We need a motor that sits under a tractor's steering wheel and turns it for satellite guidance. Dealers will fit it to tractors already in the field, 20,000 a year. With the power off the driver steers by hand through it, and should feel no more than 1 N m of drag. It has to give 7 N m continuously at 100 rpm, endlessly both ways, and 20 N m for a second to get a stiff wheel moving. The 12 V battery can spare 10 A, or 25 A for that second. A 24 V version with 30 N m comes later, so the mechanics must bear 30 N m now and the electronics 9 to 30 V. Resolve the wheel angle to 0.01 degrees, with no search movement at power-up.

Keep the body within 200 mm across, 85 mm from underside to wheel face, and 5 kg. It must be IP65. The wheel is 410 mm, up to 3 kg, on six M5 screws on a 70 mm circle, and drivers lean on it with 300 N. Our splined sleeve sits below the wheel: flange 59 mm across and 2.5 mm thick, six M4 x 14 screws on a 50 mm circle, midway between the wheel's. A 38 mm socket wrench must pass through the middle. The steering shaft carries everything; a bracket on two M6 screws, 80 mm apart underneath, only stops the case turning. The harness wants a round M16 x 1 connector with five contacts (battery, CAN, stop line), at most 15 mm proud of the body. Opening the stop switch must free the wheel even if one channel fails.

Aim for 150 euros to build. We're motor builders: final assembly is one bench with a press, hand tools and a soldering iron, and tooling has to pay back in two years. Dealers must be able to swap the electronics without touching the bearings.

## Design

## What the wheel asks for

Three demands pull against each other: 20 N m at the wheel, almost no drag when dead, and a hole through the middle. At 7 N m and 100 rpm the shaft power is 7 x 10.5 = 73 W, and the battery gives 120 W, so losses must stay under 47 W.

The mechanical case is 30 N m between hub and bracket. The driver's 300 N can fall at the rim, 205 mm out, which makes 61.5 N m of tilt. Installed, that goes from the wheel through hub and sleeve into the steering shaft. The bearings then carry little more than the case, but I size them to survive the tilt too, in case somebody leans on a unit whose case is held.

## No gears

A small motor with a 10:1 reduction would fit the room and save magnets. But the wheel's 1 N m then leaves 0.1 N m for the motor's own drag, before any gear friction, and gears add play at the wheel. So the motor drives the hub directly.

An inner rotor would cool better, since its stator touches the drum. My stator ring is 30 mm deep. Inside a 200 mm body with 5 mm walls it would leave a gap diameter of about 129 mm. With the rotor outside, the gap is at 140 to 141 mm in a 180 mm drum. Torque goes with the square of that diameter, so the outer rotor wins.

The stator is 140 mm across and 25 mm high, with 36 teeth against 42 magnets over a 0.5 mm gap. Each phase has two paths of 120 turns. Taking a fundamental of 1.1 T in the gap and a winding factor of 0.93, torque per ampere of phase peak is 1.5 x 2 x 120 x 0.93 x 1.1 x 0.0703 x 0.025 = 0.65 N m. With 0.8 N m of drag, 7 N m takes 12 A. The copper and bridge lose 1.5 x 12² x 0.14 ohm = 30 W. At 100 rpm this needs an estimated 6.3 V a phase; the bridge makes 12 / 1.73 x 0.95 = 6.6 V. Two more turns a coil would save current, but need 6.9 V and miss the speed.

## A deck between motor and electronics

Boards on the bottom cover would be simple to mount, but their leads would stretch each time it came off. Instead a stator carrier, a bearing tube on a 2.2 mm deck, divides the case. The motor lies above; boards and plugs hang below. Take off the base and all plugs are in sight, with rotor and bearings untouched.

The carrier also takes the heat. The stator is bonded to its tube, whose foot stands on the base with heat paste. The case has about 0.08 m² of surface; at 10 W/m²K, 30 W of electrical loss and 8 W of drag warm it by about 48 K. In a cab at 30 °C that makes 78 °C, which burns a hand or knee, so before release the case needs a ventilated plastic guard. It must cover the underside too: the size limits leave 10 mm round the drum and 9 mm of height. What it costs in cooling and money has to be worked out. Three silicone pads, squeezed from 1 to 0.8 mm, lead the transistors' heat into the deck.

## A hub built round a 42 mm hole

A 42 mm bore clears the 38 mm wrench by 2 mm all round, if that is its outside. A 45 mm bearing would leave 1.5 mm of hub wall even before a circlip groove, so the lower bearing is 50 x 72 x 12. The upper is 55 x 72 x 9, so the hub steps up and each ring is pressed only over its own journal. Their centres are 26.5 mm apart, so the 61.5 N m puts 2.3 kN on each, against a static rating of around 8 kN for the smaller. A wave spring preloads them with 150 N.

The bearings' own seals don't touch. Rubbing ones would add an estimated 0.37 N m to a drag of 0.8 and break the limit. Lip seals above and below keep the dirt out. They run straight on the hub's hard anodised aluminium: at 80 mm and 100 rpm the lip slides at 0.42 m/s, and the cost aim doesn't favour steel sleeves.

## Following 30 N m to the bracket

Sleeve to hub: six M4 screws at 25 mm radius, 200 N each. Magnets to rotor cup: adhesive at 73.5 mm, about 10 N a magnet. Rotor cup to hub: one 4 mm dowel at 35 mm radius could bear it alone, at 857 N, beside six M4 screws. Stator to carrier: a 5 mm dowel at 45.8 mm, 655 N. Carrier to housing: two 3 mm dowels at 81 mm, 185 N each. Housing to base: six M4 screws at 82.5 mm, 61 N each. Base to bracket: two M6 threads 80 mm apart, 375 N each.

## Tools for 20,000 a year

Housing, base and carrier are die cast in A380 and machined at their fits, joint faces and threads, mostly with 0.4 mm of stock there. Milling them from solid would need no dies, but would add machine time to every unit, which works against the 150 euros. The castings ask for draft everywhere and bosses that point along the pull.

The rotor cup is drawn from DC01 sheet. Turned from solid it would start as 5 kg of steel to leave about 0.7 kg. Laminations are stamped from 0.5 mm M400-50A and interlock. The slot insulators and the magnet cage are moulded in PA6-GF30. The hub is turned from thick 6061-T6 tube, which wastes little round its bore.

## Knowing the angle with an open centre

A sensor on the axis would block the wrench. A magnetic ring of seven pole pairs sits on the hub below the lower bearing, and a 14-bit chip beside it gives 7 x 16,384 = 114,688 counts a turn. Seven divides the rotor's 21 pole pairs, so the controller knows the phase at power-up without moving the wheel.

## One connector, sealed, and a stop with two ways out

The panel plug screws into the wall from outside, with an O-ring on its neck. Its leads run through a notch in the drive board to two plugs. The phase and thermistor leads drop through a window in the deck. No wire crosses the turning joint.

Opening the stop line cuts the gate drivers' supply and separately halts the timer that switches the phases. Either leaves the wheel free.

An O-ring on the base's spigot, squeezed 23 %, closes the case. The screws pass inside it, so each has a bonded seal under its head.

## Bench order and service

Lower bearing, circlip and spring go into the carrier, then the wound stator. The rotor, on its hub, comes down on a guided press so that the magnets can't snatch it against the teeth. The hub's circlip and the encoder ring go on from below. The housing follows, and the connector is screwed in from outside. Sensor board, drive board and plugs then go in through the open bottom. The power plug is wider than the connector's hole and is soldered on afterwards. The base closes the case after the test, and the top seal goes in last.

## Check

- 7 N m at 100 rpm within 10 A: about 112 W, or 9.3 A, before the electronics' own few watts; to be tested. The voltage margin is only 5 %, and a sagging battery costs speed. The 0.14 ohm is for 70 °C, but the winding runs hotter than its 78 °C case: current and voltage have to be reworked, with fewer turns a coil if the voltage falls short.
- 20 N m for a second within 25 A: estimated at 33 A in the phases and 19 A from the battery at rest, and only up to about 30 rpm, where it draws 25 A; to be tested.
- 30 N m: path worked out above, but not yet the strength of each joint, or its fatigue as the torque reverses; static test to come.
- 300 N at the rim: the bearings hold; the gap under tilt, with the case held, is to be tested.
- Drag under 1 N m: estimated at 0.8 N m, and 0.9 N m at its peak; to be tested, and close. If it goes over, the seals need lighter lips.
- Size: met by the bare motor. Body 180 mm of 200, height 76 mm of 85, connector 11.5 mm proud of 15. To be checked again with the guard and the second magnetic track. The model still lacks both, and the track's sensor.
- Mass under 5 kg: estimated at 4.4 kg before those two are added; to be weighed with them.
- Wheel, sleeve, bracket and harness: met, with six M5 on 70 mm, six M4 on 50 mm in a 60 mm recess, two M6 80 mm apart and a five-contact M16 x 1. Wrench: met if 38 mm is its outside. The corners of a 38 mm nut span 44 mm, so its socket can't pass the 42 mm bore; the buyer has to say which is meant.
- Angle: step of 0.003 degrees; noise and accuracy to be tested. Start without a search: met for the motor's phase, by the pole count; which seventh of a turn the wheel stands in isn't known at power-up. That misses the brief for the wheel's angle: before release the hub needs a second magnetic track that tells the sevenths apart, with its own sensor. Its room and cost have to be worked out.
- 9 to 30 V, the stop with one failed channel, and IP65: to be tested. The case screws' holes pass only 1.2 mm inside the O-ring groove's floor, and the lower and upper lips depend on the anodised tracks, which need steel sleeves if dust wears them. Both stop channels share one lead, and a short from it to the battery would keep them on; a way to catch that has to be found.
- Electronics swap: met, behind the guard and six screws. How dealers calibrate the new board has still to be settled. A bearing change means jacking off the encoder ring and pressing out the hub.
- 150 euros, and tooling paid back in two years: not costed. Die castings, the drawn cup, standard bearings and seals without sleeves serve it; the guard and the second track add to the cost.

design.py (build123d, millimetres) builds the pieces and their assembly, and ends with product, the parts list, where each made piece names the folder of its shop programs. Its other words: bodies: what moves as one, the first standing still; joins: how the copies of a body hold; joints: a tree, each at 0 in the pose drawn; flexible: thin and springy; cables: drawn only; order: each copy with the way it comes from, and how far; show: about six seconds of the product at work; in_place: wound, tied or threaded where it sits; carries: the load of its use; yearly: how many are made in a year; spec: the ratings, loads, sizes and flows of such a product; drives: what moves each axis; tools: tool points with their payload. Part 1 of 2:

FILE: design.py
"""Direct-drive steering-wheel motor with a hollow hub: 36 slots, 42 poles, outer rotor, drive inside, IP65."""
from collections import namedtuple
from math import ceil, cos, radians, sin, tan

from build123d import *


# The stator carrier's deck parts the case: the motor lies above it; boards, plugs and leads lie below it, in the open when the base is off
# Case pieces are drawn with the connector on their +x; round pieces stand at their height in the motor.
CASE_TURN = -29.5
HUB_TURN = 1.5

# ---- Casting and threads
STOCK = 0.4                     # on cast faces that are machined
OUT_DRAFT, IN_DRAFT, BOSS_DRAFT, CORE_DRAFT = 0.7, 1.3, 2, 3
PITCH = {2.5: 0.45, 3: 0.5, 4: 0.7, 5: 0.8, 6: 1}
TAP_DRILL = {2.5: 2.05, 3: 2.5, 4: 3.3, 5: 4.2, 6: 5}
DRILL_POINT = 140
LEAD_IN, FOOT_R = 0.5, 0.8
RIM_RUN_OUT = 0.1               # the turned round leaves the cast wall at a slant

# ---- Housing
DRUM_D, DRUM_Z, DRUM_EDGE_R, RIM_EDGE_R = 180, 63.5, 8, 1.2
COLLAR_D, COLLAR_Z, COLLAR_EDGE_R, COLLAR_FOOT_R = 109, 72.5, 0.8, 1.5
TOP_SEAL_D, TOP_SEAL_H = 95, 8                      # DIN 3760 seal 80 x 95 x 8
SEAL_OVERSIZE = 0.3                                 # of a rubber-cased seal over its bore
MAIN_LIP, DUST_LIP = 2.6, 0.4                       # from a seal's open and shut face
NOTCH_W, NOTCH_H, NOTCH_FLARE, NOTCH_R = 12.5, 2, 1.5, 3
FLAT_X, FLAT_Z0, FLAT_Z1 = 89, 4.5, 28.5
CEILING_Z, CEILING_R, SHELF_D = 60.5, 4, 84
REBATE_D, JOINT_Z = 174, 6.5                        # takes the base, and leaves a wall of 2 behind the flat
PAD_X, PAD_W = 83, 22                               # carries the connector's thread
CASE_SCREWS, CASE_PCD, CASE_FIRST = 6, 165, 30
CASE_THREAD, CASE_SEAT_Z, CASE_HOLE = 9.5, 2.5, 4.3
WALL_R, CASE_BOSS_W = 86.6, 8
SEAT_R, SEAT_Z, SEAT_BOSS_W = 81, 20.9, 6.5         # six bosses that the stator carrier lies on
SEAT_M, SEAT_THREAD, SEAT_DOWEL_D = 3, 5.5, 3       # screws and dowels stand 1.5 diameters inside the deck's rim
SEAT_SCREW_ANGLES, SEAT_DOWEL_ANGLES = (15, 135, 195, 315), (75, 255)
SEAT_CUT_X, SEAT_CUT_L, FACER_D = 81.2, 9, 9.525    # the end mill's way over each

# ---- Case joint: an O-ring on the base's spigot, squeezed 23 %, and a bonded seal under each screw
CORD, GROOVE_W, GROOVE_DEPTH, GROOVE_Z = 1.5, 2, 1.1, 3.7
MOUTH_D, MOUTH_Z, MOUTH_CONE = 175, 2.1, 1.4        # the ring passes the notches untouched, then a cone squeezes it
WASHER_D, WASHER_BORE, WASHER_T = 7, 4.1, 1

# ---- Connector: M16 x 1 panel plug, screwed into the wall from outside and locked by a slotted ring nut
PORT_Z, PORT_D, PORT_PITCH, PORT_TIP_X, PORT_BORE = 16.5, 16, 1, 101.5, 12.4
NUT_D, NUT_H, NUT_SLOTS, NUT_SLOT_W, NUT_SLOT_DEPTH = 20.5, 2.6, 6, 2, 1.1
KEY_W, KEY_DEPTH = 1.8, 1.1
CONTACT_R, CONTACT_SET_BACK = 3.4, 3
PORT_BACK_X, PORT_BACK_BORE = 82.5, 11
PORT_NECK_D, GLAND_D, GLAND_DEPTH, GLAND_LEAD_IN = 14.2, 16.6, 2, 0.3      # an O-ring on the plug's neck, squeezed 20 %
INSERT_X, CUP_X, CUP_L = 91.5, 84.5, 3              # the solder cups lie in the potting
CONTACT_PLAN = [(144, 2), (216, 2), (72, 1), (0, 1), (288, 1)]      # angle and diameter of plus, minus, CAN H, enable, CAN L

# ---- Hub
FLANGE_D, FLANGE_Z, TRACK_D, TRACK_Z = 79, 76, 80, 71
RECESS_D, LEDGE_Z, HUB_BORE, BORE_CHAMFER, RECESS_R = 60, 69, 42, 1, 0.4
HUB_HOLES, WHEEL_PCD, WHEEL_FIRST, SLEEVE_PCD = 6, 70, 30, 50       # 6 x M5 for the wheel, 6 x M4 for the splined sleeve
WHEEL_THREAD, SLEEVE_THREAD = 11, 12                                # M4 x 14 clamps a sleeve flange from 2 thick
SHOULDER_Z, PILOT_D, WAIST_D = 59, 59, 54.6                         # the waist is the lower bearing's shoulder, and passes through the upper
JOURNAL_OVERSIZE, JOURNAL_RAMP = 0.015, 1                           # m5, each with a lead-in
TAIL_D, TAIL_Z = 49.9, 0.5                                          # 50 h11
HUB_GROOVE_D, HUB_GROOVE_W, HUB_CLIP_T = 47, 2.15, 2                # DIN 471 50 x 2
CUP_THREAD, CUP_RELIEF = 10.5, 2.5                                  # the thread begins above a relief, so that the screws stretch over 1.4 diameters
DOWEL_D, DOWEL_L, DOWEL_IN, DOWEL_ANGLE = 4, 8, 5, 15
DOWEL_PRESS, DOWEL_PLAY = 0.02, 0.1

# ---- Bearings
Bearing = namedtuple("Bearing", "bore z height ring")
LOWER, UPPER = Bearing(50, 16, 12, 3), Bearing(55, 44, 9, 2.3)      # 6910 and 6811
BEARING_D, BEARING_CORNER, SEAT_D = 72, 0.6, 72.02                  # 72 H7: the upper ring slides under its spring
BORE_GROOVE_D, BORE_GROOVE_W, BORE_CLIP_T = 75, 2.65, 2.5           # DIN 472 72 x 2.5
SPRING_D, SPRING_BORE, SPRING_T, SPRING_TURNS, SPRING_WAVES = 71, 66, 0.7, 5, 5     # 30 N/mm
LOWER_TOP = LOWER.z + LOWER.height
SPRING_Z = LOWER_TOP + BORE_CLIP_T
BORE_GROOVE_Z = SPRING_Z + 0.1 - BORE_GROOVE_W                      # 0.1 of play lets the circlip enter

# ---- Stator carrier
TUBE_D, TUBE_Z, FOOT_Z = 79, UPPER.z + UPPER.height, 9              # its foot stands on the base, and passes the stator's heat to it
LEDGE_D, LEDGE_H = 67, 2                                            # carries the lower bearing
DECK_D, DECK_Z, DECK_TOP, DECK_RIM_R, DECK_RIM_Z = 171, 17.4, 19.6, 78, 20.5
DECK_PLAY, SEAT_PAD_D, SEAT_HOLE = 0.7, 7, 3.4                      # round the housing's bosses, which guide the deck in
HOOD_X, HOOD_W, HOOD_Z, HOOD_WALL = 69, 20, 23.2, 1.9               # between the connector's leads and the rotor
WINDOW_R, WINDOW_W, WINDOW_ANGLE, WINDOW_ARC = 49, 13, 141, 20      # passes the stator's plugs
TONGUE_SLOT_W = 11
STATOR_SCREWS, STATOR_PCD, STATOR_FIRST, STATOR_BOSS_W, STATOR_BOSS_Z = 3, 91.6, 90, 8, 14.5
STATOR_DOWEL_D, STATOR_DOWEL_L, STATOR_DOWEL_IN, STATOR_DOWEL_ANGLE = 5, 30, 6, 270
LAND_X, LAND_L, LAND_W, LAND_R = 68, 16, 18, 4                      # one behind each half bridge

# ---- Base
BASE_D, FLOOR, BAND_R, BASE_EDGE, CASE_LUG_W = 173.9, 2.6, 83.4, 0.5, 12
LOW_SEAL_Z, LOW_SEAL_H, SEAL_RING_D = 0.5, 7, 78.4                  # DIN 3760 seal 50 x 72 x 7
RIB_W, RIB_Z, RIB_ANGLES = 2.2, 4.6, (30, 120, 180, 240, 330)
# 2 x M6 for the column bracket, which takes the torque only: the steering shaft carries the motor and the wheel
BRACKET_X, BRACKET_SPAN, BRACKET_BOSS_W, BRACKET_BOSS_Z, BRACKET_THREAD = -23, 80, 11, 16.5, 12
HEAD_POCKET_W = 8.8

# ---- Stator
SLOTS, STATOR_D, STATOR_BORE, STACK_Z = 36, 140, TUBE_D + 0.1, 25
SHEET_T, SHEETS = 0.5, 50
STACK_H = SHEET_T * SHEETS
INTERLOCKS, INTERLOCK_D, INTERLOCK_H, INTERLOCK_GRIP = 6, 3, 0.25, 0.02     # half-sheared pegs, each pressed into the next sheet's pit
YOKE_R, TOOTH_W, SHOE_X, SHOE_RISE, SLOT_MOUTH, STATOR_HOLE = 50, 4.6, 67.5, 1, 2.4, 4.3
STATOR_DOWEL_HOLE = STATOR_DOWEL_D + 0.05
LINER_T, LINER_H, LINER_DRAFT, LINER_PLAY, CHEEK_H = 0.9, 12.2, 0.5, 0.05, 3.6
COIL_X0, COIL_X1, COIL_END, COIL_GAP = 51.4, 66.1, 2.6, 0.1
JUMPER_D, JUMPER_R, JUMPER_Z = 2.4, 52.8, 22
THERMISTOR_R, THERMISTOR_ANGLE, THERMISTOR_W, THERMISTOR_L, THERMISTOR_T = 60.5, 130, 3.6, 5, 1

# ---- Rotor
POLES, AIR_GAP, MAGNET_T, MAGNET_H, MAGNET_ARC, BOND = 42, 0.5, 3, 25, 7.4, 0.05
CUP_BORE = STATOR_D + 2 * (AIR_GAP + MAGNET_T + BOND)
CUP_T, CUP_DRAWN_D, CUP_R, CUP_RIM_Z, CUP_HOLE, CUP_PILOT = 3.04, 146.6, 6.1, 24.5, 4.5, PILOT_D + 0.05
CAGE_BORE, CAGE_H, FINGER_W, FINGER_H, FINGER_DRAFT = 141.6, 2.5, 1.35, 15, 0.5     # a finger between each two magnets
CAGE_ROOM = 0.3                                                                     # all round, for the nylon to grow in heat and damp
ENCODER_D, ENCODER_H, PULLER_PCD = 64, 5, 56

# ---- Boards. They hang under the deck with their parts down; their angles count in their own frame, from the parts' side.
BOARD_D, BOARD_BORE, BOARD_T, BOARD_Z, BOARD_HOLE, BOARD_BOSS_D = 155, 105, 1.6, 15.4, 3.2, 7
BOARD_TURN, BOARD_NOTCH_X, BOARD_NOTCH_W, BOARD_NOTCH_R = 345, 68.5, 16, 2          # the notch passes the connector's leads
BOARD_SCREWS = [(73.5, 27), (57.5, 76), (67.5, 119), (57, 182), (72, 222), (72.5, 296)]     # radius, angle
BRIDGES = (107, 136, 191)                                           # angles of the half bridges U, V, W
PAD_T, PAD_SET = 1, 0.8
SENSOR_ANGLE, SENSOR_RISE, SENSOR_T, SENSOR_HOLE, SENSOR_BOSS_D = 300, 2, 1, 2.7, 6
SENSOR_X0, SENSOR_X1, SENSOR_W, TONGUE_X, TONGUE_W = 42.5, 51.5, 24, 33, 9
SENSOR_SCREW_X, SENSOR_SCREW_SPAN = 47, 17

# ---- Sockets on the drive board, lying along the ring, their mouths turned inward by yaw
Socket = namedtuple("Socket", "r angle facing yaw poles pitch pin hole width height back front stroke grip")
POWER = Socket(62, 40, -1, 12, 2, 7.2, 2.4, 2.7, 15.5, 8.3, 2.2, 16.4, 7.5, 9)      # XT60
PHASE = Socket(62.3, 150, 1, 10, 3, 6, 2.4, 2.7, 19, 7.6, 2.2, 13.5, 7, 7)          # MR60
SIGNAL = Socket(67, 312, 1, 0, 3, 2, 0.5, 0.75, 7.9, 4.8, 0.6, 6.3, 4.2, 2)         # JST PH
NTC = Socket(62, 208, 1, 0, 2, 2, 0.5, 0.75, 5.9, 4.8, 0.6, 6.3, 4.2, 2)            # JST PH
SOCKET_WALL, PIN_END = 0.6, 0.9
LINK_R, LINK_ANGLE = 57, 283                                        # JST SH, upright, one on each board
LINK_POLES, LINK_PITCH, LINK_W, LINK_T, LINK_H, LINK_GRIP = 6, 1, 8, 2.9, 4.2, 2

# ---- Leads
POWER_LEAD_D, PHASE_LEAD_D, SIGNAL_LEAD_D, NTC_LEAD_D, LINK_LEAD_D = 2.8, 2.4, 1.1, 0.9, 0.4    # 2.5, 1.5, 0.2, 0.13 and 0.03 mm2
LEAD_BEND = 3.1                                                         # bend radius in diameters
PHASE_ENDS, DROP_R = (151, 144.5, 138), 50.2                            # U, W and V leave the jumpers, and drop through the window and the board's bore
PHASE_LEAD_Z, LINK_LEAD_Z, SIGNAL_LEAD_Z = 7.6, 4.3, 9.5

FROM_FOOT = (Align.CENTER, Align.CENTER, Align.MIN)
FROM_TOP = (Align.CENTER, Align.CENTER, Align.MAX)


# ======================================================================= sketches and features
def lean(height, angle):
    return height * tan(radians(angle))


def polar(r, angle):
    return r * cos(radians(angle)), r * sin(radians(angle))


def turned_by(point, angle):
    x, y = point
    return x * cos(radians(angle)) - y * sin(radians(angle)), x * sin(radians(angle)) + y * cos(radians(angle))


def outline(corners, plane=Plane.XY):
    """A polygon through corners (u, v) or (u, v, radius)."""
    with BuildSketch(plane) as sketch:
        with BuildLine():
            Polyline(*[c[:2] for c in corners], close=True)
        make_face()
        for u, v, radius in [c for c in corners if len(c) == 3]:
            fillet(sketch.vertices().sort_by_distance((u, v, 0))[0], radius)
    return sketch.sketch


def section(corners):
    """Half a section (r, z) of a round piece."""
    return outline(corners, Plane.XZ)


def ring_section(bore, d, z0, z1, edge):
    a, b = bore / 2, d / 2
    return section([(a, z0 + edge), (a + edge, z0), (b - edge, z0), (b, z0 + edge), (b, z1 - edge), (b - edge, z1), (a + edge, z1), (a, z1 - edge)])


def drilled_depth(m, thread):
    return thread + 1.6 * PITCH[m]


def drilled_hole(d, depth):
    """A blind hole that runs down from the origin, and ends in the drill's point."""
    with BuildPart() as hole:
        revolve(section([(0, 0), (d / 2, 0), (d / 2, -depth), (0, -depth - d / 2 / tan(radians(DRILL_POINT / 2)))]), Axis.Z)
    return hole.part


def tapped_hole(m, thread):
    """A blind tapped hole that runs down from the origin."""
    core, depth = TAP_DRILL[m] / 2, drilled_depth(m, thread)
    with BuildPart() as hole:
        revolve(section([(0, 0), (m / 2 + 0.2, 0), (m / 2, -0.2), (m / 2, -thread), (core, -thread), (core, -depth), (0, -depth - core / tan(radians(DRILL_POINT / 2)))]), Axis.Z)
    return hole.part


def tapped_through(m, length):
    """A tapped through hole that runs down from the origin."""
    with BuildPart() as hole:
        revolve(section([(0, 0), (m / 2 + 0.2, 0), (m / 2, -0.2), (m / 2, -length), (0, -length)]), Axis.Z)
    return hole.part


def dowel_hole(d, depth):
    """A reamed blind hole for a pressed dowel, down from the origin."""
    r = (d - DOWEL_PRESS) / 2
    with BuildPart() as hole:
        revolve(section([(0, 0), (r + 0.3, 0), (r, -0.3), (r, -depth - 1), (0, -depth - 1)]), Axis.Z)
    return hole.part


def cored_hole(m, depth):
    """The tapered lead of a tapped hole, down from the origin."""
    mouth = TAP_DRILL[m] / 2 - 0.15
    with BuildPart() as hole:
        revolve(section([(0, 0), (mouth, 0), (mouth - lean(depth, 1.8), -depth), (0, -depth)]), Axis.Z)
    return hole.part


def sharp_edges(solid):
    """The edges at which two faces meet at an angle."""
    normals = {}
    for face in solid.faces():
        for edge in face.edges():
            normals.setdefault(edge, []).append(face.normal_at(edge @ 0.5))
    return [edge for edge, pair in normals.items() if len(pair) == 2 and pair[0].get_angle(pair[1]) > 8]


def lug_outline(r, angle, width, z):
    """A round boss at r, tied to the bearing tube."""
    with BuildSketch(Plane.XY.offset(z)) as sketch:
        with Locations(Rot(0, 0, angle)):
            SlotCenterPoint(((r + TUBE_D / 2) / 2 - 2, 0), (r, 0), width)
    return sketch.sketch


def footed(feature, sole, reach):
    """A boss, rib or land on a floor at the height sole, with a fillet at its foot."""
    sole -= 0.02
    with BuildPart() as part:
        with Locations((0, 0, sole)):
            Cylinder(DRUM_D, 1.5, align=FROM_TOP)
        add(feature)
        fillet([e for e in part.edges().filter_by_position(Axis.Z, sole - 0.01, sole + 0.01) if e.length < DRUM_D], FOOT_R)
        Cylinder(reach, 2 * TUBE_Z, mode=Mode.INTERSECT)
    return part.part


def on_board(spots):
    """Places in the boards' frame, as the case has them."""
    return [turned_by((x, -y), BOARD_TURN) for x, y in spots]


BOARD = Rot(0, 0, BOARD_TURN) * Pos(0, 0, BOARD_Z) * Rot(180, 0, 0)
CONTACTS = [(*polar(CONTACT_R, angle), d) for angle, d in CONTACT_PLAN]
CASE_ANGLES = [CASE_FIRST + k * 360 / CASE_SCREWS for k in range(CASE_SCREWS)]
SEAT_ANGLES = SEAT_SCREW_ANGLES + SEAT_DOWEL_ANGLES
STATOR_ANGLES = [STATOR_FIRST + k * 360 / STATOR_SCREWS for k in range(STATOR_SCREWS)]
CASE_SPOTS = [polar(CASE_PCD / 2, a) for a in CASE_ANGLES]
SEAT_SCREW_SPOTS = [polar(SEAT_R, a) for a in SEAT_SCREW_ANGLES]
SEAT_DOWEL_SPOTS = [polar(SEAT_R, a) for a in SEAT_DOWEL_ANGLES]
STATOR_SPOTS = [polar(STATOR_PCD / 2, a) for a in STATOR_ANGLES]
STATOR_DOWEL_SPOT = polar(STATOR_PCD / 2, STATOR_DOWEL_ANGLE)
INTERLOCK_SPOTS = [polar(STATOR_PCD / 2, k * 360 / INTERLOCKS) for k in range(INTERLOCKS)]
BRACKET_SPOTS = [(BRACKET_X, side * BRACKET_SPAN / 2) for side in (1, -1)]
BOARD_SPOTS = [polar(r, a) for r, a in BOARD_SCREWS]
SENSOR_HOLES = [(SENSOR_SCREW_X, side * SENSOR_SCREW_SPAN / 2) for side in (1, -1)]
SENSOR_SPOTS = [turned_by(p, SENSOR_ANGLE) for p in SENSOR_HOLES]
WHEEL_SPOTS = [polar(WHEEL_PCD / 2, WHEEL_FIRST + k * 360 / HUB_HOLES) for k in range(HUB_HOLES)]
SLEEVE_SPOTS = [polar(SLEEVE_PCD / 2, k * 360 / HUB_HOLES) for k in range(HUB_HOLES)]
CUP_SPOTS = [polar(WHEEL_PCD / 2, k * 360 / HUB_HOLES) for k in range(HUB_HOLES)]
DOWEL_SPOT = polar(WHEEL_PCD / 2, DOWEL_ANGLE)


def at_height(spots, z, flip=False):
    return [Location((x, y, z), (180 * flip, 0, 0)) for x, y in spots]


# ======================================================================= housing
TOP_SEAL_Z = COLLAR_Z - TOP_SEAL_H
HOUSING_OUTSIDE = [
    (DRUM_D / 2 + lean(STOCK, OUT_DRAFT), -STOCK),
    (DRUM_D / 2 - lean(DRUM_Z, OUT_DRAFT), DRUM_Z, DRUM_EDGE_R),
    (COLLAR_D / 2 + lean(COLLAR_Z - DRUM_Z, BOSS_DRAFT), DRUM_Z, COLLAR_FOOT_R),
    (COLLAR_D / 2, COLLAR_Z, COLLAR_EDGE_R),
    (TOP_SEAL_D / 2 - STOCK, COLLAR_Z),
    (TOP_SEAL_D / 2 - STOCK - lean(TOP_SEAL_H, CORE_DRAFT), TOP_SEAL_Z + STOCK, 0.8),
    (0, TOP_SEAL_Z + STOCK),
    (0, -STOCK)]


def wall_boss(r, angle, z, width=CASE_BOSS_W):
    """A round-nosed boss at r, tied to the drum's wall."""
    with BuildSketch(Plane.XY.offset(z)) as sketch:
        with Locations(Rot(0, 0, angle)):
            SlotCenterPoint((r + 4, 0), (r, 0), width)
    return sketch.sketch


def housing_room():
    """The hollow of the drum, less the bosses for base and carrier, and the connector's pad."""
    floor, seat = JOINT_Z - STOCK, SEAT_Z - STOCK
    with BuildPart() as room:
        revolve(section([(0, floor), (WALL_R, floor), (WALL_R - lean(CEILING_Z - floor, IN_DRAFT), CEILING_Z, CEILING_R), (0, CEILING_Z)]), Axis.Z)
        for r, angles, z, width in ((CASE_PCD / 2, CASE_ANGLES, floor, CASE_BOSS_W), (SEAT_R, SEAT_ANGLES, seat, SEAT_BOSS_W)):
            for angle in angles:
                extrude(wall_boss(r, angle, z, width), CEILING_Z - z, taper=-OUT_DRAFT, mode=Mode.SUBTRACT)
        with BuildSketch(Plane.XY.offset(floor)):
            with Locations((PAD_X, 0)):
                RectangleRounded(PAD_W, PAD_W, 1.5, align=(Align.MIN, Align.CENTER))
        extrude(amount=CEILING_Z - floor, taper=-OUT_DRAFT, mode=Mode.SUBTRACT)
        fillet([e for e in sharp_edges(room.part) if e.bounding_box().max.Z > SEAT_Z], 1.5)
    return room.part


def housing_casting():
    foot, top, low = NOTCH_W / 2 + NOTCH_FLARE, NOTCH_W / 2, -RIM_RUN_OUT
    notch = [(-foot - 6, -1), (-foot - 5, low), (-foot, low, NOTCH_R), (-top, NOTCH_H, 1.5), (top, NOTCH_H, 1.5), (foot, low, NOTCH_R), (foot + 5, low), (foot + 6, -1)]
    with BuildPart() as casting:
        revolve(section(HOUSING_OUTSIDE), Axis.Z)
        add(housing_room(), mode=Mode.SUBTRACT)
        revolve(section([(0, -STOCK), (WALL_R + lean(JOINT_Z, IN_DRAFT), -STOCK), (WALL_R, JOINT_Z - STOCK), (0, JOINT_Z - STOCK)]), Axis.Z, mode=Mode.SUBTRACT)
        revolve(section([(0, CEILING_Z), (SHELF_D / 2 + lean(TOP_SEAL_H, CORE_DRAFT), CEILING_Z), (SHELF_D / 2, COLLAR_Z - 4), (0, COLLAR_Z - 4)]), Axis.Z, mode=Mode.SUBTRACT)
        with Locations(*at_height(CASE_SPOTS, JOINT_Z - STOCK, flip=True)):
            add(cored_hole(4, 6), mode=Mode.SUBTRACT)
        for angle in CASE_ANGLES:       # notches in the rim, where the screw heads show
            extrude(outline(notch, Plane.YZ.rotated((0, 0, angle)).offset(CASE_PCD / 2)), 8, both=True, mode=Mode.SUBTRACT)
    return casting.part


PORT_AXIS = Axis((0, 0, PORT_Z), (1, 0, 0))
GLAND_X = FLAT_X - GLAND_DEPTH


def port_section(corners):
    """Half a section (x, r) about the connector's axis."""
    return section([(x, PORT_Z + r) for x, r in corners])


def make_housing():
    rebate, seal, rim = REBATE_D / 2, TOP_SEAL_D / 2, DRUM_D / 2 + RIM_RUN_OUT
    with BuildPart() as housing:
        add(housing_casting())
        # rim, rebate and joint face
        revolve(section([(0, -1), (rim + 1, -1), (rim + 1, RIM_EDGE_R + 1), (rim, RIM_EDGE_R + 1), (rim, 0, RIM_EDGE_R), (MOUTH_D / 2, 0), (MOUTH_D / 2, MOUTH_Z),
                         (rebate, MOUTH_Z + MOUTH_CONE), (rebate, JOINT_Z), (0, JOINT_Z)]), Axis.Z, mode=Mode.SUBTRACT)
        # seal bore, 95 H8
        revolve(section([(0, TOP_SEAL_Z), (seal, TOP_SEAL_Z), (seal, COLLAR_Z - LEAD_IN), (seal + LEAD_IN, COLLAR_Z), (0, COLLAR_Z)]), Axis.Z, mode=Mode.SUBTRACT)
        # connector: flat, the O-ring's bore with its lead-in, M16 x 1
        with Locations((FLAT_X, 0, FLAT_Z0)):
            Box(5, 40, FLAT_Z1 - FLAT_Z0, align=(Align.MIN, Align.CENTER, Align.MIN), mode=Mode.SUBTRACT)
        revolve(port_section([(PAD_X - 1, 0), (PAD_X - 1, PORT_D / 2), (GLAND_X, PORT_D / 2), (GLAND_X, GLAND_D / 2),
                              (FLAT_X - GLAND_LEAD_IN, GLAND_D / 2), (FLAT_X, GLAND_D / 2 + GLAND_LEAD_IN), (FLAT_X, 0)]), PORT_AXIS, mode=Mode.SUBTRACT)
        with Locations(*at_height(CASE_SPOTS, JOINT_Z, flip=True)):
            add(tapped_hole(4, CASE_THREAD), mode=Mode.SUBTRACT)
        # the carrier's seats, threads and dowel holes
        with BuildSketch(Plane.XY.offset(SEAT_Z)):
            with Locations(*[Rot(0, 0, angle) * Pos(SEAT_CUT_X, 0) for angle in SEAT_ANGLES]):
                SlotCenterToCenter(SEAT_CUT_L, FACER_D, rotation=90)
        extrude(amount=-1, mode=Mode.SUBTRACT)
        with Locations(*at_height(SEAT_SCREW_SPOTS, SEAT_Z, flip=True)):
            add(tapped_hole(SEAT_M, SEAT_THREAD), mode=Mode.SUBTRACT)
        with Locations(*at_height(SEAT_DOWEL_SPOTS, SEAT_Z, flip=True)):
            add(dowel_hole(SEAT_DOWEL_D, DOWEL_IN), mode=Mode.SUBTRACT)
    return housing.part


# ======================================================================= stator carrier
LEDGE_LOW = LOWER.z - LEDGE_H
HOOD_END = PAD_X - 1.2


def land_outline(angle, z, inset=0):
    with BuildSketch(Plane.XY.offset(z)) as sketch:
        with Locations(Rot(0, 0, angle) * Pos(LAND_X, 0)):
            RectangleRounded(LAND_L - 2 * inset, LAND_W - 2 * inset, LAND_R - inset)
    return sketch.sketch


def hood_outline(z, inset=0):
    with BuildSketch(Plane.XY.offset(z)) as sketch:
        with Locations((HOOD_X + inset, 0)):
            RectangleRounded(HOOD_W, HOOD_W - 2 * inset, 4 - inset, align=(Align.MIN, Align.CENTER))
    return sketch.sketch


def upper_features():
    with BuildPart() as features:       # the stator's posts, and the hood
        for angle in [*STATOR_ANGLES, STATOR_DOWEL_ANGLE]:
            extrude(lug_outline(STATOR_PCD / 2, angle, STATOR_BOSS_W, STACK_Z + STOCK), DECK_TOP - STACK_Z - STOCK - 1, taper=-BOSS_DRAFT)
        extrude(hood_outline(HOOD_Z), DECK_TOP - HOOD_Z - 1, taper=-CORE_DRAFT)
    return features.solids()


def lower_features():
    """In the boards' frame, where they stand on the deck."""
    root = BOARD_Z - DECK_Z - 1
    with BuildPart() as features:
        for angle in [*STATOR_ANGLES, STATOR_DOWEL_ANGLE]:
            extrude(lug_outline(STATOR_PCD / 2, BOARD_TURN - angle, STATOR_BOSS_W, BOARD_Z - STATOR_BOSS_Z), root - BOARD_Z + STATOR_BOSS_Z, taper=-CORE_DRAFT)
        for spots, d, top in ((BOARD_SPOTS, BOARD_BOSS_D, STOCK), (SENSOR_SPOTS, SENSOR_BOSS_D, SENSOR_RISE + STOCK)):
            with Locations(*at_height(spots, root)):
                Cone(d / 2 + lean(top - root, CORE_DRAFT), d / 2, top - root, align=FROM_FOOT)
        for angle in BRIDGES:
            extrude(land_outline(angle, STOCK - PAD_SET), root + PAD_SET - STOCK, taper=-CORE_DRAFT)
    return features.solids()


def bearing_core():
    bore, top, seat = BEARING_D / 2 - STOCK, TUBE_Z + STOCK, LOWER.z + STOCK
    return section([(0, seat), (bore - lean(top - seat, IN_DRAFT), seat), (bore, top), (0, top)])


def carrier_solid():
    """The cast carrier before it is cored from below."""
    rim, tube, top, foot = DECK_D / 2 + STOCK, TUBE_D / 2 + STOCK, TUBE_Z + STOCK, FOOT_Z - STOCK
    with BuildPart() as carrier:
        revolve(section([(0, foot), (TUBE_D / 2, foot), (TUBE_D / 2 + lean(DECK_Z - foot, BOSS_DRAFT), DECK_Z, FOOT_R), (rim + 0.1, DECK_Z), (rim, DECK_RIM_Z), (DECK_RIM_R, DECK_RIM_Z),
                         (DECK_RIM_R - 1.5, DECK_TOP, 2), (tube + lean(top - DECK_TOP, OUT_DRAFT), DECK_TOP, 1.5), (tube, top), (0, top)]), Axis.Z)
        for feature in upper_features():
            add(footed(feature, DECK_TOP, rim - 1))
        for feature in lower_features():
            add(BOARD * footed(feature, BOARD_Z - DECK_Z, rim - 1))
        with Locations(*at_height(SEAT_SCREW_SPOTS + SEAT_DOWEL_SPOTS, DECK_TOP)):
            Cone(SEAT_PAD_D / 2 + 0.1, SEAT_PAD_D / 2, SEAT_Z + STOCK - DECK_TOP, align=FROM_FOOT)
        revolve(bearing_core(), Axis.Z, mode=Mode.SUBTRACT)
        with Locations(*at_height(STATOR_SPOTS, STACK_Z + STOCK)):
            add(cored_hole(4, 7), mode=Mode.SUBTRACT)
        # notches for the housing's bosses and pad: the deck goes in one way only
        for angle in CASE_ANGLES:
            extrude(wall_boss(CASE_PCD / 2, angle, DECK_Z, CASE_BOSS_W + 2 * DECK_PLAY + 0.4), HOOD_Z - DECK_Z, taper=-CORE_DRAFT, mode=Mode.SUBTRACT)
            with BuildSketch(Plane.XY.offset(DECK_Z)):
                with Locations(Rot(0, 0, angle) * Pos(CASE_PCD / 2 + 1, 0)):
                    RectangleRounded(8, CASE_BOSS_W + 5, 1.5, align=(Align.MIN, Align.CENTER))
            extrude(amount=HOOD_Z - DECK_Z, taper=-CORE_DRAFT, mode=Mode.SUBTRACT)
        with BuildSketch(Plane.XY.offset(DECK_Z)):
            with Locations((HOOD_END, 0)):
                RectangleRounded(PAD_W, PAD_W + 5, 1.5, align=(Align.MIN, Align.CENTER))
        extrude(amount=HOOD_Z - DECK_Z + 1, taper=-CORE_DRAFT, mode=Mode.SUBTRACT)
    return carrier.part


def carrier_casting():
    bore, ledge, foot, slot = BEARING_D / 2 - STOCK, LEDGE_D / 2 - STOCK, FOOT_Z - STOCK, TONGUE_SLOT_W / 2
    with BuildPart() as casting:
        add(carrier_solid())
        revolve(section([(0, foot), (bore, foot), (bore - lean(LEDGE_LOW - foot, CORE_DRAFT), LEDGE_LOW, 0.8), (ledge, LEDGE_LOW), (ledge - 0.3, LOWER.z + STOCK), (0, LOWER.z + STOCK)]), Axis.Z, mode=Mode.SUBTRACT)
        # slot for the sensor's tongue, hollow of the hood, and window with a flared mouth
        tongue = [(-slot - 0.3, foot), (slot + 0.3, foot), (slot, LEDGE_LOW, 0.8), (-slot, LEDGE_LOW, 0.8)]
        extrude(outline(tongue, Plane.YZ.rotated((0, 0, BOARD_TURN - SENSOR_ANGLE)).offset(BEARING_D / 2)), 5, both=True, mode=Mode.SUBTRACT)
        extrude(hood_outline(HOOD_Z - HOOD_WALL, HOOD_WALL), DECK_Z - HOOD_Z + HOOD_WALL, taper=-CORE_DRAFT, mode=Mode.SUBTRACT)
        with BuildSketch(Plane.XY.offset(DECK_TOP)):
            with BuildLine():
                middle = CenterArc((0, 0), WINDOW_R, WINDOW_ANGLE - WINDOW_ARC / 2, WINDOW_ARC)
            SlotArc(middle, WINDOW_W)
        extrude(amount=DECK_Z - DECK_TOP, taper=-15, mode=Mode.SUBTRACT)
    return casting.part


def make_stator_carrier():
    rim, tube, bore, clip = DECK_D / 2, TUBE_D / 2, SEAT_D / 2, BORE_GROOVE_Z + BORE_GROOVE_W
    with BuildPart() as carrier:
        add(carrier_casting())
        # foot and rim
        revolve(section([(0, FOOT_Z - 1), (rim + 2, FOOT_Z - 1), (rim + 2, HOOD_Z), (rim, HOOD_Z), (rim, FOOT_Z), (0, FOOT_Z)]), Axis.Z, mode=Mode.SUBTRACT)
        # stator seat, and the bearings' bore, 72 H7, with the circlip's groove
        revolve(section([(tube, STACK_Z), (YOKE_R + 1, STACK_Z), (YOKE_R + 1, TUBE_Z + 1), (0, TUBE_Z + 1), (0, FOOT_Z), (LEDGE_D / 2, FOOT_Z), (LEDGE_D / 2, LOWER.z), (bore, LOWER.z),
                         (bore, BORE_GROOVE_Z), (BORE_GROOVE_D / 2, BORE_GROOVE_Z), (BORE_GROOVE_D / 2, clip), (bore, clip), (bore, TUBE_Z - LEAD_IN), (bore + LEAD_IN, TUBE_Z),
                         (tube - LEAD_IN, TUBE_Z), (tube, TUBE_Z - LEAD_IN)]), Axis.Z, mode=Mode.SUBTRACT)
        with Locations(*at_height(STATOR_SPOTS, STACK_Z)):
            add(tapped_through(4, STACK_Z - STATOR_BOSS_Z), mode=Mode.SUBTRACT)
        with Locations((*STATOR_DOWEL_SPOT, STACK_Z)):
            add(dowel_hole(STATOR_DOWEL_D, STATOR_DOWEL_IN), mode=Mode.SUBTRACT)
        # pads that lie on the housing's bosses
        for spots, d in ((SEAT_SCREW_SPOTS, SEAT_HOLE), (SEAT_DOWEL_SPOTS, SEAT_DOWEL_D + DOWEL_PLAY)):
            with Locations(*at_height(spots, SEAT_Z)):
                Cylinder(FACER_D / 2, 1, align=FROM_FOOT, mode=Mode.SUBTRACT)
                CounterSinkHole(d / 2, d / 2 + 0.4, SEAT_Z - DECK_Z, 90)
        # faces and threads for the boards
        for angle in BRIDGES:
            extrude(BOARD * land_outline(angle, -PAD_SET, -0.5), 1, mode=Mode.SUBTRACT)
        for spots, d, z, m in ((BOARD_SPOTS, BOARD_BOSS_D, BOARD_Z, 3), (SENSOR_SPOTS, SENSOR_BOSS_D, BOARD_Z - SENSOR_RISE, 2.5)):
            with Locations(*at_height(on_board(spots), z, flip=True)):
                Cylinder(d / 2 + 0.5, 1, align=FROM_FOOT, mode=Mode.SUBTRACT)
                add(tapped_through(m, DECK_TOP - z), mode=Mode.SUBTRACT)
    return carrier.part


# ======================================================================= base
LOW_SEAL_TOP = LOW_SEAL_Z + LOW_SEAL_H
LUG_R = CASE_PCD / 2 - CASE_LUG_W / 2 - 0.3


def floor_features():
    root, ring = FLOOR - 1, SEAL_RING_D / 2
    rib = [(-RIB_W / 2 - 0.2, root), (RIB_W / 2 + 0.2, root), (RIB_W / 2, RIB_Z), (-RIB_W / 2, RIB_Z)]
    with BuildPart() as lugs:           # over the screw heads, and for the bracket
        for spots, d, top, draft in ((CASE_SPOTS, CASE_LUG_W, JOINT_Z + STOCK, CORE_DRAFT), (BRACKET_SPOTS, BRACKET_BOSS_W, BRACKET_BOSS_Z, IN_DRAFT)):
            with Locations(*at_height(spots, root)):
                Cone(d / 2 + lean(top - root, draft), d / 2, top - root, align=FROM_FOOT)
    with BuildPart() as ribs:           # from the seal's ring to the rim
        for angle in RIB_ANGLES:
            extrude(outline(rib, Plane.YZ.rotated((0, 0, angle)).offset(ring - 1)), BAND_R + 2 - ring, dir=(*polar(1, angle), 0))
    with BuildPart() as webs:           # from the bracket's bosses to the ring
        for spot in map(Vector, BRACKET_SPOTS):
            extrude(lug_outline(spot.length, -spot.get_signed_angle(Vector(1, 0), Vector(0, 0, 1)), BRACKET_BOSS_W - 4, LOW_SEAL_TOP), root - LOW_SEAL_TOP, taper=-BOSS_DRAFT)
    return [solid for group in (lugs, ribs, webs) for solid in group.solids()]


def base_solid():
    """The cast base before its underside is cored."""
    rim, ring, band, top = BASE_D / 2 + STOCK, SEAL_RING_D / 2, JOINT_Z + STOCK, FOOT_Z + STOCK
    with BuildPart() as base:
        revolve(section([(0, -STOCK), (rim + lean(band + STOCK, BOSS_DRAFT), -STOCK), (rim, band), (BAND_R, band), (BAND_R - 0.3, FLOOR, FOOT_R),
                         (ring + lean(top - FLOOR, CORE_DRAFT), FLOOR, 1.5), (ring, top), (0, top)]), Axis.Z)
        for feature in floor_features():
            add(footed(feature, FLOOR, BAND_R + 1.5))
    return base.part


def base_casting():
    bore, ledge, shelf = BEARING_D / 2 - STOCK, LEDGE_D / 2 - STOCK, LOW_SEAL_TOP - STOCK
    with BuildPart() as casting:
        add(base_solid())
        revolve(section([(0, -STOCK), (bore, -STOCK), (bore - lean(LOW_SEAL_TOP, CORE_DRAFT), shelf, 0.8), (ledge, shelf), (ledge - 0.3, FOOT_Z + STOCK), (0, FOOT_Z + STOCK)]), Axis.Z, mode=Mode.SUBTRACT)
        with Locations(*at_height(BRACKET_SPOTS, -STOCK, flip=True)):
            add(cored_hole(6, BRACKET_THREAD + 1.5), mode=Mode.SUBTRACT)
        for angle in CASE_ANGLES:
            extrude(wall_boss(CASE_PCD / 2, angle, CASE_SEAT_Z, HEAD_POCKET_W), -CASE_SEAT_Z - STOCK, taper=-6, mode=Mode.SUBTRACT)
    return casting.part


def make_base():
    rim, bore, ring = BASE_D / 2, SEAT_D / 2, SEAL_RING_D / 2 + 0.2
    with BuildPart() as base:
        add(base_casting())
        # underside, spigot with the O-ring's groove, and joint face
        floor = rim - GROOVE_DEPTH
        revolve(section([(0, -1), (rim + 2, -1), (rim + 2, JOINT_Z + 1), (LUG_R, JOINT_Z + 1), (LUG_R, JOINT_Z), (rim - 0.3, JOINT_Z), (rim, JOINT_Z - 0.3), (rim, GROOVE_Z + GROOVE_W),
                         (floor, GROOVE_Z + GROOVE_W), (floor, GROOVE_Z), (rim, GROOVE_Z), (rim, BASE_EDGE), (rim - BASE_EDGE, 0), (0, 0)]), Axis.Z, mode=Mode.SUBTRACT)
        # seal bore, 72 H8, and the face under the carrier's foot
        revolve(section([(0, 0), (bore + LEAD_IN, 0), (bore, LEAD_IN), (bore, LOW_SEAL_TOP), (LEDGE_D / 2, LOW_SEAL_TOP), (LEDGE_D / 2, FOOT_Z), (ring, FOOT_Z), (ring, FOOT_Z + 1), (0, FOOT_Z + 1)]),
                Axis.Z, mode=Mode.SUBTRACT)
        with Locations(*at_height(CASE_SPOTS, JOINT_Z)):
            Hole(CASE_HOLE / 2, JOINT_Z)
        with Locations(*at_height(BRACKET_SPOTS, 0, flip=True)):
            add(tapped_hole(6, BRACKET_THREAD), mode=Mode.SUBTRACT)
    return base.part


# ======================================================================= hub and rotor
HUB_GROOVE_Z = LOWER.z - HUB_GROOVE_W
LOWER_R, UPPER_R = [(bearing.bore + JOURNAL_OVERSIZE) / 2 for bearing in (LOWER, UPPER)]
HUB_TAIL = [(TAIL_D / 2 - LEAD_IN, TAIL_Z), (TAIL_D / 2, TAIL_Z + 1), (TAIL_D / 2, HUB_GROOVE_Z)]
HUB_STEM = [(TAIL_D / 2, LOWER.z), (LOWER_R, LOWER.z + JOURNAL_RAMP), (LOWER_R, LOWER_TOP), (WAIST_D / 2 - 0.3, LOWER_TOP), (WAIST_D / 2, LOWER_TOP + 0.3),
            (WAIST_D / 2, UPPER.z - JOURNAL_RAMP), (UPPER_R, UPPER.z), (UPPER_R, TUBE_Z), (PILOT_D / 2 - LEAD_IN, TUBE_Z), (PILOT_D / 2, TUBE_Z + LEAD_IN),
            (PILOT_D / 2, SHOULDER_Z), (TRACK_D / 2 - LEAD_IN, SHOULDER_Z), (TRACK_D / 2, SHOULDER_Z + LEAD_IN), (TRACK_D / 2, TRACK_Z)]
HUB_FLANGE = [(FLANGE_D / 2, TRACK_Z + 1), (FLANGE_D / 2, FLANGE_Z - LEAD_IN), (FLANGE_D / 2 - LEAD_IN, FLANGE_Z)]
HUB_RECESS = [(RECESS_D / 2 + BORE_CHAMFER, FLANGE_Z), (RECESS_D / 2, FLANGE_Z - BORE_CHAMFER), (RECESS_D / 2, LEDGE_Z, RECESS_R),
              (HUB_BORE / 2 + BORE_CHAMFER, LEDGE_Z), (HUB_BORE / 2, LEDGE_Z - BORE_CHAMFER)]
HUB_MOUTH = [(HUB_BORE / 2, TAIL_Z + LEAD_IN), (HUB_BORE / 2 + LEAD_IN, TAIL_Z)]


def make_hub():
    groove = [(HUB_GROOVE_D / 2, HUB_GROOVE_Z), (HUB_GROOVE_D / 2, LOWER.z)]
    with BuildPart() as hub:
        revolve(section(HUB_TAIL + groove + HUB_STEM + HUB_FLANGE + HUB_RECESS + HUB_MOUTH), Axis.Z)
        with Locations(*at_height(WHEEL_SPOTS, FLANGE_Z)):
            add(tapped_hole(5, WHEEL_THREAD), mode=Mode.SUBTRACT)
        with Locations(*at_height(SLEEVE_SPOTS, LEDGE_Z)):
            add(tapped_hole(4, SLEEVE_THREAD), mode=Mode.SUBTRACT)
        with Locations(*at_height(CUP_SPOTS, SHOULDER_Z, flip=True)):
            add(tapped_hole(4, CUP_THREAD), mode=Mode.SUBTRACT)
            add(drilled_hole(CUP_HOLE, CUP_RELIEF), mode=Mode.SUBTRACT)
        with Locations(*at_height([DOWEL_SPOT], SHOULDER_Z, flip=True)):
            add(dowel_hole(DOWEL_D, DOWEL_IN), mode=Mode.SUBTRACT)
    return hub.part


CUP_UNDER = SHOULDER_Z - CUP_T
MAGNET_TOP = STACK_Z + MAGNET_H
CAGE_TOP = MAGNET_TOP + CAGE_H


def make_rotor_cup():
    inside, outside = CUP_DRAWN_D / 2, CUP_DRAWN_D / 2 + CUP_T
    with BuildPart() as cup:
        revolve(section([(CUP_PILOT / 2, CUP_UNDER), (inside, CUP_UNDER, CUP_R), (inside, CUP_RIM_Z), (outside, CUP_RIM_Z), (outside, SHOULDER_Z, CUP_R + CUP_T),
                         (CUP_PILOT / 2 + LEAD_IN, SHOULDER_Z), (CUP_PILOT / 2, SHOULDER_Z - LEAD_IN)]), Axis.Z)
        # magnet seat, with a step that the cage stops on
        revolve(section([(0, CUP_RIM_Z), (CUP_BORE / 2 + LEAD_IN, CUP_RIM_Z), (CUP_BORE / 2, CUP_RIM_Z + LEAD_IN), (CUP_BORE / 2, CAGE_TOP), (0, CAGE_TOP)]), Axis.Z, mode=Mode.SUBTRACT)
        with Locations(*at_height(CUP_SPOTS, SHOULDER_Z)):
            Hole(CUP_HOLE / 2, CUP_T)
        with Locations((*DOWEL_SPOT, SHOULDER_Z)):
            Hole((DOWEL_D + DOWEL_PLAY) / 2, CUP_T)
    return cup.part


def make_magnet():
    inside = STATOR_D / 2 + AIR_GAP
    with BuildPart() as magnet:
        revolve(section([(inside, STACK_Z), (inside + MAGNET_T, STACK_Z), (inside + MAGNET_T, MAGNET_TOP), (inside, MAGNET_TOP)]), Axis.Z, MAGNET_ARC)
    return magnet.part


def make_magnet_cage():
    """The magnets slide in between its fingers and stop on its ring."""
    inner, outer = CAGE_BORE / 2, CUP_BORE / 2 - CAGE_ROOM
    with BuildPart() as finger:
        with BuildSketch(Plane.XY.offset(MAGNET_TOP)):
            with Locations(((inner + outer) / 2, 0)):
                Rectangle(outer - inner - 0.2, FINGER_W)
        extrude(amount=-FINGER_H, taper=FINGER_DRAFT)
        chamfer(finger.faces().sort_by(Axis.Z)[0].edges().filter_by(Axis.X), 0.25)
    with BuildPart() as cage:
        revolve(section([(inner, MAGNET_TOP), (outer, MAGNET_TOP), (outer, CAGE_TOP), (inner, CAGE_TOP)]), Axis.Z)
        with PolarLocations(0, POLES, (MAGNET_ARC - 360 / POLES) / 2):
            add(finger.part)
    return cage.part


ENCODER_TOP = LOWER.z - HUB_CLIP_T
PULLER_SPOTS = [(0, side * PULLER_PCD / 2) for side in (1, -1)]


def make_encoder_ring():
    """Two M3 screws in its steel hub jack it off, to reach the circlip."""
    with BuildPart() as ring:
        revolve(ring_section(LOWER.bore, ENCODER_D, ENCODER_TOP - ENCODER_H, ENCODER_TOP, 0.4), Axis.Z)
        with Locations(*at_height(PULLER_SPOTS, ENCODER_TOP - ENCODER_H, flip=True)):
            add(tapped_through(3, ENCODER_H), mode=Mode.SUBTRACT)
    return ring.part


# ======================================================================= stator
HALF_SLOT = 180 / SLOTS


def about_slot(points):
    """Points beside a tooth on +x, and their mirror images beside the next tooth: a slot on +x."""
    side = [(*turned_by(p[:2], -HALF_SLOT), *p[2:]) for p in points]
    return side + [(p[0], -p[1], *p[2:]) for p in reversed(side)]


def slot_corners(beyond=1):
    mouth, far = SHOE_X + SHOE_RISE, STATOR_D / 2 + beyond
    return about_slot([(YOKE_R, TOOTH_W / 2), (SHOE_X, TOOTH_W / 2), (mouth, lean(mouth, HALF_SLOT) - SLOT_MOUTH / 2), (far, lean(far, HALF_SLOT) - SLOT_MOUTH / 2)])


def make_lamination():
    with BuildPart() as sheet:
        with BuildSketch():
            Circle(STATOR_D / 2)
            Circle(STATOR_BORE / 2, mode=Mode.SUBTRACT)
            with PolarLocations(0, SLOTS, HALF_SLOT):
                add(outline(slot_corners()), mode=Mode.SUBTRACT)
            with Locations(*STATOR_SPOTS):
                Circle(STATOR_HOLE / 2, mode=Mode.SUBTRACT)
            with Locations(STATOR_DOWEL_SPOT):
                Circle(STATOR_DOWEL_HOLE / 2, mode=Mode.SUBTRACT)
        extrude(amount=SHEET_T)
        with Locations(*at_height(INTERLOCK_SPOTS, SHEET_T)):
            Cylinder((INTERLOCK_D + INTERLOCK_GRIP) / 2, INTERLOCK_H, align=FROM_FOOT)
        with Locations(*at_height(INTERLOCK_SPOTS, 0)):
            Cylinder(INTERLOCK_D / 2, INTERLOCK_H, align=FROM_FOOT, mode=Mode.SUBTRACT)
    return sheet.part


LINER_R = YOKE_R + 0.15
LINER_Y = TOOTH_W / 2 + LINER_PLAY + LINER_T

def make_slot_insulator():
    """Covers one end of the stack, z = 0, and lines the slots to the middle."""
    inner, outer, taper, top = LINER_R, SHOE_X - 0.1, lean(LINER_H, LINER_DRAFT), lean(CHEEK_H, 1.5)
    tooth, far = TOOTH_W / 2 + LINER_PLAY, STATOR_D / 2

    def gap(grow, z):
        return outline(about_slot([(inner + LINER_T - grow, LINER_Y - grow), (far, LINER_Y - grow)]), Plane.XY.offset(z))

    with BuildPart() as slot:
        loft([gap(taper, -LINER_H), gap(0, 0), gap(top, CHEEK_H)], ruled=True)
    with BuildPart() as steel:
        extrude(outline([(-tooth, 0), (-tooth - taper, -LINER_H), (tooth + taper, -LINER_H), (tooth, 0)], Plane.YZ.offset(YOKE_R - 2)), far - YOKE_R, dir=(1, 0, 0))
    with BuildPart() as insulator:
        revolve(section([(inner + taper, -LINER_H), (outer - taper, -LINER_H), (outer, 0), (outer - top, CHEEK_H), (outer - 1.1, CHEEK_H), (outer - 1.2, LINER_T),
                         (inner + 1.2, LINER_T), (inner + 1.1, CHEEK_H), (inner + top, CHEEK_H), (inner, 0)]), Axis.Z)
        with PolarLocations(0, SLOTS):
            add(steel.part, mode=Mode.SUBTRACT)
        with PolarLocations(0, SLOTS, HALF_SLOT):
            add(slot.part, mode=Mode.SUBTRACT)
    return insulator.part


COIL_LOW = STACK_Z - LINER_T - COIL_END


def make_winding():
    """36 coils of 14 + 6 turns in two layers, two paths a phase, in star; coils and their laced links as solid copper"""
    middle, tall = STACK_Z + STACK_H / 2, STACK_H + 2 * LINER_T
    with BuildPart() as coil:
        for x in (COIL_X0, COIL_X1):
            with BuildSketch(Plane.YZ.offset(x)):
                with Locations((0, middle)):
                    RectangleRounded(2 * (lean(x, HALF_SLOT) - COIL_GAP), tall + 2 * COIL_END, COIL_END)
        loft()
        with Locations((COIL_X0, 0, middle)):
            Box(STATOR_D, 2 * LINER_Y, tall, mode=Mode.SUBTRACT)
    with BuildPart() as winding:
        with Locations((0, 0, JUMPER_Z)):
            Torus(JUMPER_R, JUMPER_D / 2, rotation=(0, 0, HALF_SLOT))
        with PolarLocations(0, SLOTS):
            add(coil.part)
    return winding.part


def make_thermistor():
    with BuildPart() as bead:
        Box(THERMISTOR_L, THERMISTOR_W, THERMISTOR_T, align=FROM_TOP)
        fillet(bead.edges(), 0.3)
    return bead.part


# ======================================================================= bearings, clips and seals
def bearing_outer_ring(bearing):
    """With balls, cage and seals as one ring"""
    a, b, seal, h = BEARING_D / 2 - bearing.ring, BEARING_D / 2, bearing.bore / 2 + bearing.ring + 0.05, bearing.height
    with BuildPart() as ring:
        revolve(section([(a, 0), (b, 0, BEARING_CORNER), (b, h, BEARING_CORNER), (a, h), (a, h - 0.5), (seal, h - 0.5), (seal, 0.5), (a, 0.5)]), Axis.Z)
    return ring.part


def bearing_inner_ring(bearing):
    a, b, h = bearing.bore / 2, bearing.bore / 2 + bearing.ring, bearing.height
    with BuildPart() as ring:
        revolve(section([(a, 0, BEARING_CORNER), (b, 0), (b, h), (a, h, BEARING_CORNER)]), Axis.Z)
    return ring.part


def make_wave_spring():
    """Crest to crest, as fitted."""
    height, steps = UPPER.z - SPRING_Z, 8 * SPRING_WAVES
    rise = (height - SPRING_T) / SPRING_TURNS
    with BuildPart() as spring:
        for turn in range(SPRING_TURNS):
            level = [rise * (turn + 0.5 + (-1) ** turn * 0.5 * cos(radians(360 * k * SPRING_WAVES / steps))) for k in range(steps)]
            inset = 0.1 * (turn % 2)
            edges = [Edge.make_spline([Vector(*polar(r, 360 * k / steps), z) for k, z in enumerate(level)], periodic=True) for r in (SPRING_BORE / 2 + inset, SPRING_D / 2 - inset)]
            add(Solid.extrude(Face.make_surface_from_curves(*edges).moved(Pos(0, 0, inset)), (0, 0, SPRING_T - 2 * inset)))
    return spring.part


def make_hub_circlip():
    with BuildPart() as clip:
        with BuildSketch():
            with Locations((-1.2, 0)):
                Circle(HUB_GROOVE_D / 2 + 3.9)
            with GridLocations(1, 7, 1, 2):
                with Locations((HUB_GROOVE_D / 2 + 3.2, 0)):
                    RectangleRounded(7, 5.5, 2)
                    Circle(1.25, mode=Mode.SUBTRACT)
            Circle(HUB_GROOVE_D / 2, mode=Mode.SUBTRACT)
            Rectangle(BEARING_D, 2, align=(Align.MIN, Align.CENTER), mode=Mode.SUBTRACT)
        extrude(amount=HUB_CLIP_T)
    return clip.part


def make_bore_circlip():
    with BuildPart() as clip:
        with BuildSketch():
            Circle(BORE_GROOVE_D / 2)
            with Locations((1.5, 0)):
                Circle(BORE_GROOVE_D / 2 - 4.9, mode=Mode.SUBTRACT)
            with GridLocations(1, 17, 1, 2):
                with Locations((BORE_GROOVE_D / 2 - 5.4, 0)):
                    RectangleRounded(6.5, 6.5, 2)
                    Circle(1.5, mode=Mode.SUBTRACT)
            Rectangle(BEARING_D, 11, align=(Align.MIN, Align.CENTER), mode=Mode.SUBTRACT)
        extrude(amount=BORE_CLIP_T)
    return clip.part


def lips_middle(h):
    return (DUST_LIP + h - MAIN_LIP) / 2


def lip_seal_section(shaft, d, h):
    """Open side up, with grease between the main lip and the dust lip; they are drawn 0.15 and 0.05 into their shaft."""
    a, b = shaft / 2, (d + SEAL_OVERSIZE) / 2
    return section([(a + 0.3, 0), (b - 0.5, 0), (b, 1), (b, h, 0.4), (b - 2.5, h, 0.4), (b - 2.5, 2, 0.5), (a + 2.7, 2, 0.5), (a + 2.7, h - 1.3, 0.4), (a + 0.7, h - 1.3), (a - 0.15, h - MAIN_LIP),
                    (a + 0.9, 2.5), (a + 0.9, 1.2), (a - 0.05, DUST_LIP)])


def make_top_seal():
    with BuildPart() as seal:
        revolve(lip_seal_section(TRACK_D, TOP_SEAL_D, TOP_SEAL_H), Axis.Z)
    return seal.part


def make_bottom_seal():
    with BuildPart() as seal:
        revolve(lip_seal_section(TAIL_D, BEARING_D, LOW_SEAL_H), Axis.Z)
    return seal.part


def make_sealing_washer():
    """Steel ring, rubber bead and centring lip as one ring"""
    with BuildPart() as washer:
        revolve(ring_section(WASHER_BORE, WASHER_D, 0, WASHER_T, 0.1), Axis.Z)
    return washer.part


def make_case_o_ring():
    """As it lies in its groove."""
    with BuildPart() as ring:
        Torus((BASE_D / 2 - GROOVE_DEPTH + REBATE_D / 2) / 2, CORD / 2)
    return ring.part


# ======================================================================= connector
def make_connector_shell():
    a, b, neck, back = PORT_BORE / 2, PORT_D / 2, PORT_NECK_D / 2, PORT_BACK_BORE / 2
    crests = [FLAT_X + NUT_H + 0.5 + k * PORT_PITCH for k in range(9)]
    thread = [p for x in crests for p in ((x, b), (x + 0.4 * PORT_PITCH, b - 0.55), (x + 0.8 * PORT_PITCH, b))]
    with BuildPart() as shell:
        revolve(port_section([(PORT_BACK_X, back), (PORT_BACK_X, b - 0.6), (PORT_BACK_X + 0.6, b), (GLAND_X, b), (GLAND_X, neck), (FLAT_X, neck), (FLAT_X, b), *thread,
                              (PORT_TIP_X, b - 0.5), (PORT_TIP_X, a), (INSERT_X - 1, a), (INSERT_X - 1, back)]), PORT_AXIS)
        with Locations((INSERT_X, 0, PORT_Z)):
            Box(PORT_TIP_X, a + KEY_DEPTH, KEY_W, align=(Align.MIN, Align.MIN, Align.CENTER), mode=Mode.SUBTRACT)
    return shell.part


def make_connector_insert():
    """With the potting that shuts in the solder cups and grips the leads"""
    a, back = PORT_BORE / 2, PORT_BACK_BORE / 2
    with BuildPart() as insert:
        revolve(port_section([(PORT_BACK_X, 0), (PORT_BACK_X, back), (INSERT_X - 1, back), (INSERT_X - 1, a), (PORT_TIP_X - 0.2, a), (PORT_TIP_X - 0.2, a - 0.3), (INSERT_X, a - 0.3), (INSERT_X, 0)]), PORT_AXIS)
        with Locations((INSERT_X, 0, PORT_Z)):
            Box(PORT_TIP_X, PORT_D, KEY_W, align=(Align.MIN, Align.MIN, Align.CENTER), mode=Mode.SUBTRACT)
        for y, z, d in CONTACTS:
            with Locations(Plane.YZ * Pos(y, PORT_Z + z, PORT_BACK_X)):
                Cylinder(d / 2, INSERT_X - PORT_BACK_X, align=FROM_FOOT, mode=Mode.SUBTRACT)
                Cylinder(d / 2 + 0.4, CUP_X + CUP_L - PORT_BACK_X, align=FROM_FOOT, mode=Mode.SUBTRACT)
    return insert.part


def contact_section(d):
    tip = PORT_TIP_X - CONTACT_SET_BACK
    return section([(CUP_X, 0), (CUP_X, d / 2 + 0.4), (CUP_X + CUP_L, d / 2 + 0.4), (CUP_X + CUP_L, d / 2), (tip - d, d / 2), (tip, d / 5), (tip, 0)])


def make_power_contact():
    with BuildPart() as pin:
        revolve(contact_section(CONTACTS[0][2]), Axis.X)
    return pin.part


def make_signal_contact():
    with BuildPart() as pin:
        revolve(contact_section(CONTACTS[-1][2]), Axis.X)
    return pin.part


def make_ring_nut():
    a, b = PORT_D / 2, NUT_D / 2
    with BuildPart() as nut:
        revolve(section([(a, 0), (b - 0.3, 0), (b, 0.3), (b, NUT_H - 0.3), (b - 0.3, NUT_H), (a, NUT_H)]), Axis.Z)
        with PolarLocations(b, NUT_SLOTS):
            Box(2 * NUT_SLOT_DEPTH, NUT_SLOT_W, 3 * NUT_H, mode=Mode.SUBTRACT)
    return nut.part


def make_connector_o_ring():
    """As it lies on the neck."""
    with BuildPart() as ring:
        Torus((PORT_NECK_D + GLAND_D) / 4, CORD / 2)
    return ring.part


# ======================================================================= boards, sockets and plugs
def socket_turn(s):
    return 90 - (90 - s.yaw) * s.facing


def socket_place(s):
    """On the drive board: the origin in the middle of the pin row, the mouth toward +y."""
    return Rot(0, 0, s.angle) * Pos(s.r, 0, BOARD_T) * Rot(0, 0, socket_turn(s))


def pin_row(poles, pitch):
    return [(k - (poles - 1) / 2) * pitch for k in range(poles)]


def drive_board_outline():
    with BuildSketch() as sketch:
        Circle(BOARD_D / 2)
        Circle(BOARD_BORE / 2, mode=Mode.SUBTRACT)
        with Locations(Rot(0, 0, BOARD_TURN) * Pos(BOARD_NOTCH_X, 0)):
            RectangleRounded(BOARD_NOTCH_W, BOARD_NOTCH_W, BOARD_NOTCH_R, align=(Align.MIN, Align.CENTER), mode=Mode.SUBTRACT)
    return sketch.sketch


def make_drive_board():
    with BuildPart() as board:
        with BuildSketch():
            add(drive_board_outline())
            with Locations(*BOARD_SPOTS):
                Circle(BOARD_HOLE / 2, mode=Mode.SUBTRACT)
            for s in (POWER, PHASE, SIGNAL, NTC):
                with Locations(*[(socket_place(s) * Pos(x, 0, -BOARD_T)).position for x in pin_row(s.poles, s.pitch)]):
                    Circle(s.hole / 2, mode=Mode.SUBTRACT)
        extrude(amount=BOARD_T)
    return board.part


SENSOR_HALF = [(TONGUE_X, TONGUE_W / 2, 1), (SENSOR_X0, TONGUE_W / 2, 1), (SENSOR_X0, SENSOR_W / 2, 2), (SENSOR_X1, SENSOR_W / 2, 3)]
